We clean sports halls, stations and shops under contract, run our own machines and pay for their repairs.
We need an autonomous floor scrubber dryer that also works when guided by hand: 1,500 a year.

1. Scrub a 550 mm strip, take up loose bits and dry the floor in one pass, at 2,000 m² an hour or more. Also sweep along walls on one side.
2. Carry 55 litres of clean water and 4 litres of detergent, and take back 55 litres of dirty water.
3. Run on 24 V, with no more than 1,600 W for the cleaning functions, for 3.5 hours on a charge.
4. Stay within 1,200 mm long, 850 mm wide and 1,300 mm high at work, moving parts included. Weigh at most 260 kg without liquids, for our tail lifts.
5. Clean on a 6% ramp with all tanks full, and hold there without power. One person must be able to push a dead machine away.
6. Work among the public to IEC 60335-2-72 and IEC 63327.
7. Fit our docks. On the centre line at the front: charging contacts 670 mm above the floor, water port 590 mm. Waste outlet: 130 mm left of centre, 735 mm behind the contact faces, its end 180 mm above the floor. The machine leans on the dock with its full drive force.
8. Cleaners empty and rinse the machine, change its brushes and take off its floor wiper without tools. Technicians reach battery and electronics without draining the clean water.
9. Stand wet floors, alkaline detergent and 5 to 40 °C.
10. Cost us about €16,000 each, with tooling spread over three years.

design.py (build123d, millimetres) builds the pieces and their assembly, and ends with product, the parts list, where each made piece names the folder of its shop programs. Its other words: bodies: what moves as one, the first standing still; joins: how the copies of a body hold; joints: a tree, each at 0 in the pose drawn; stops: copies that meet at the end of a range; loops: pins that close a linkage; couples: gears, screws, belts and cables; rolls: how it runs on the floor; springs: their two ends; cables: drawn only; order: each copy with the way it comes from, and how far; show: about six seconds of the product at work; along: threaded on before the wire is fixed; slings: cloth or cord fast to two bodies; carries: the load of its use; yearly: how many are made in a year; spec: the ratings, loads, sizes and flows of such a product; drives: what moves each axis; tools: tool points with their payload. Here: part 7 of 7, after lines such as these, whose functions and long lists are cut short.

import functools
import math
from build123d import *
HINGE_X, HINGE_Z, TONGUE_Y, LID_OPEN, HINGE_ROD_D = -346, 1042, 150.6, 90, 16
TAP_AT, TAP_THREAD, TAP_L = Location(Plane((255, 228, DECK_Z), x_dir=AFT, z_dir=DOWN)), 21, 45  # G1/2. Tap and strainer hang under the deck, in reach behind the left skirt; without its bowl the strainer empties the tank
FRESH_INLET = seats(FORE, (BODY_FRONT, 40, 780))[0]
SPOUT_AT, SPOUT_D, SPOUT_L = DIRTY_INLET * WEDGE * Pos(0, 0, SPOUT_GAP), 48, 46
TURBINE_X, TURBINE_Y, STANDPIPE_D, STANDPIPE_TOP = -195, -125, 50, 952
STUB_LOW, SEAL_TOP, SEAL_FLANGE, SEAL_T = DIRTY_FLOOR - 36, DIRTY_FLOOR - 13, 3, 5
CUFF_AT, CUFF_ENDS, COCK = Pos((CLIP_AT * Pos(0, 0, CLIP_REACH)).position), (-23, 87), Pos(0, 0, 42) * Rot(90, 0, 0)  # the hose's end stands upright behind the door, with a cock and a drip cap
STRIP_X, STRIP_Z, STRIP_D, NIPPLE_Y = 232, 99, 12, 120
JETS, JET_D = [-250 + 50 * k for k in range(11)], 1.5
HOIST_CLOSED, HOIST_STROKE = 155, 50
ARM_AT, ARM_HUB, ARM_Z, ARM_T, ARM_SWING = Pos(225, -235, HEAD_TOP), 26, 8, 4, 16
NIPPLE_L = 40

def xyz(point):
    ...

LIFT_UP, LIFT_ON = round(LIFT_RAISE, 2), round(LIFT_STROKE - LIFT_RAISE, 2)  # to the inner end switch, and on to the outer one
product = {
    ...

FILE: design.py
    # the rollers sweep toward each other and throw the dirt into the tray; the side brush sweeps inward
    "show": [{"light": True, "seconds": 0.2}, {"move": {"head lift": -LIFT_ON, "head float.slide": LIFT_ON}, "seconds": 0.3},
             {"move": {"roll": 500, "brush motor": -3840, "side brush": 720, "squeegee swing": 18, "side arm": ARM_SWING}, "seconds": 1.6, "steady": True},
             {"move": {"roll": 1000, "brush motor": -7680, "side brush": 1440, "squeegee swing": 0, "side arm": 0}, "seconds": 1.6, "steady": True},
             {"move": {"head lift": 0, "head float.slide": 0}, "seconds": 0.3}, {"move": {"head lift": LIFT_UP, "head float.slide": 0, "squeegee hoist": HOIST_STROKE}, "seconds": 0.8},
             {"move": {"lid": LID_OPEN}, "seconds": 1}, {"move": {"lid": 0, "head lift": 0, "head float.slide": 0, "squeegee hoist": 0}, "seconds": 1}],
    "spec": {"size": [1062, 760, 1161], "grams": 228000, "volts": 24, "watts": 1600, "run_hours": 3.5,
             "flows": [{"of": "water", "bar": 0.06, "in": xyz(FRESH_INLET * Pos(0, 0, 23)), "out": xyz(TAP_AT * Pos(0, 0, 43)), "bore": 8},
                       {"of": "water", "bar": 0.5, "in": [STRIP_X, NIPPLE_Y, STRIP_Z + NIPPLE_L], "out": [STRIP_X, JETS[0], STRIP_Z - STRIP_D / 2 + 0.5], "bore": JET_D - 0.3},
                       {"of": "air", "bar": 0.18, "in": xyz(SPOUT_AT * Pos(0, 0, SPOUT_L - 2)), "out": [TURBINE_X, TURBINE_Y, STUB_LOW + 2], "bore": 3},
                       {"of": "water", "bar": 0.06, "in": xyz(CUFF_AT * Pos(0, 0, CUFF_ENDS[0] + 2)), "out": xyz(CUFF_AT * Pos(0, 0, CUFF_ENDS[1] - 2)), "open": {"drain cock": 90}, "shut": {"drain cock": 0}, "bore": 24}]},
}
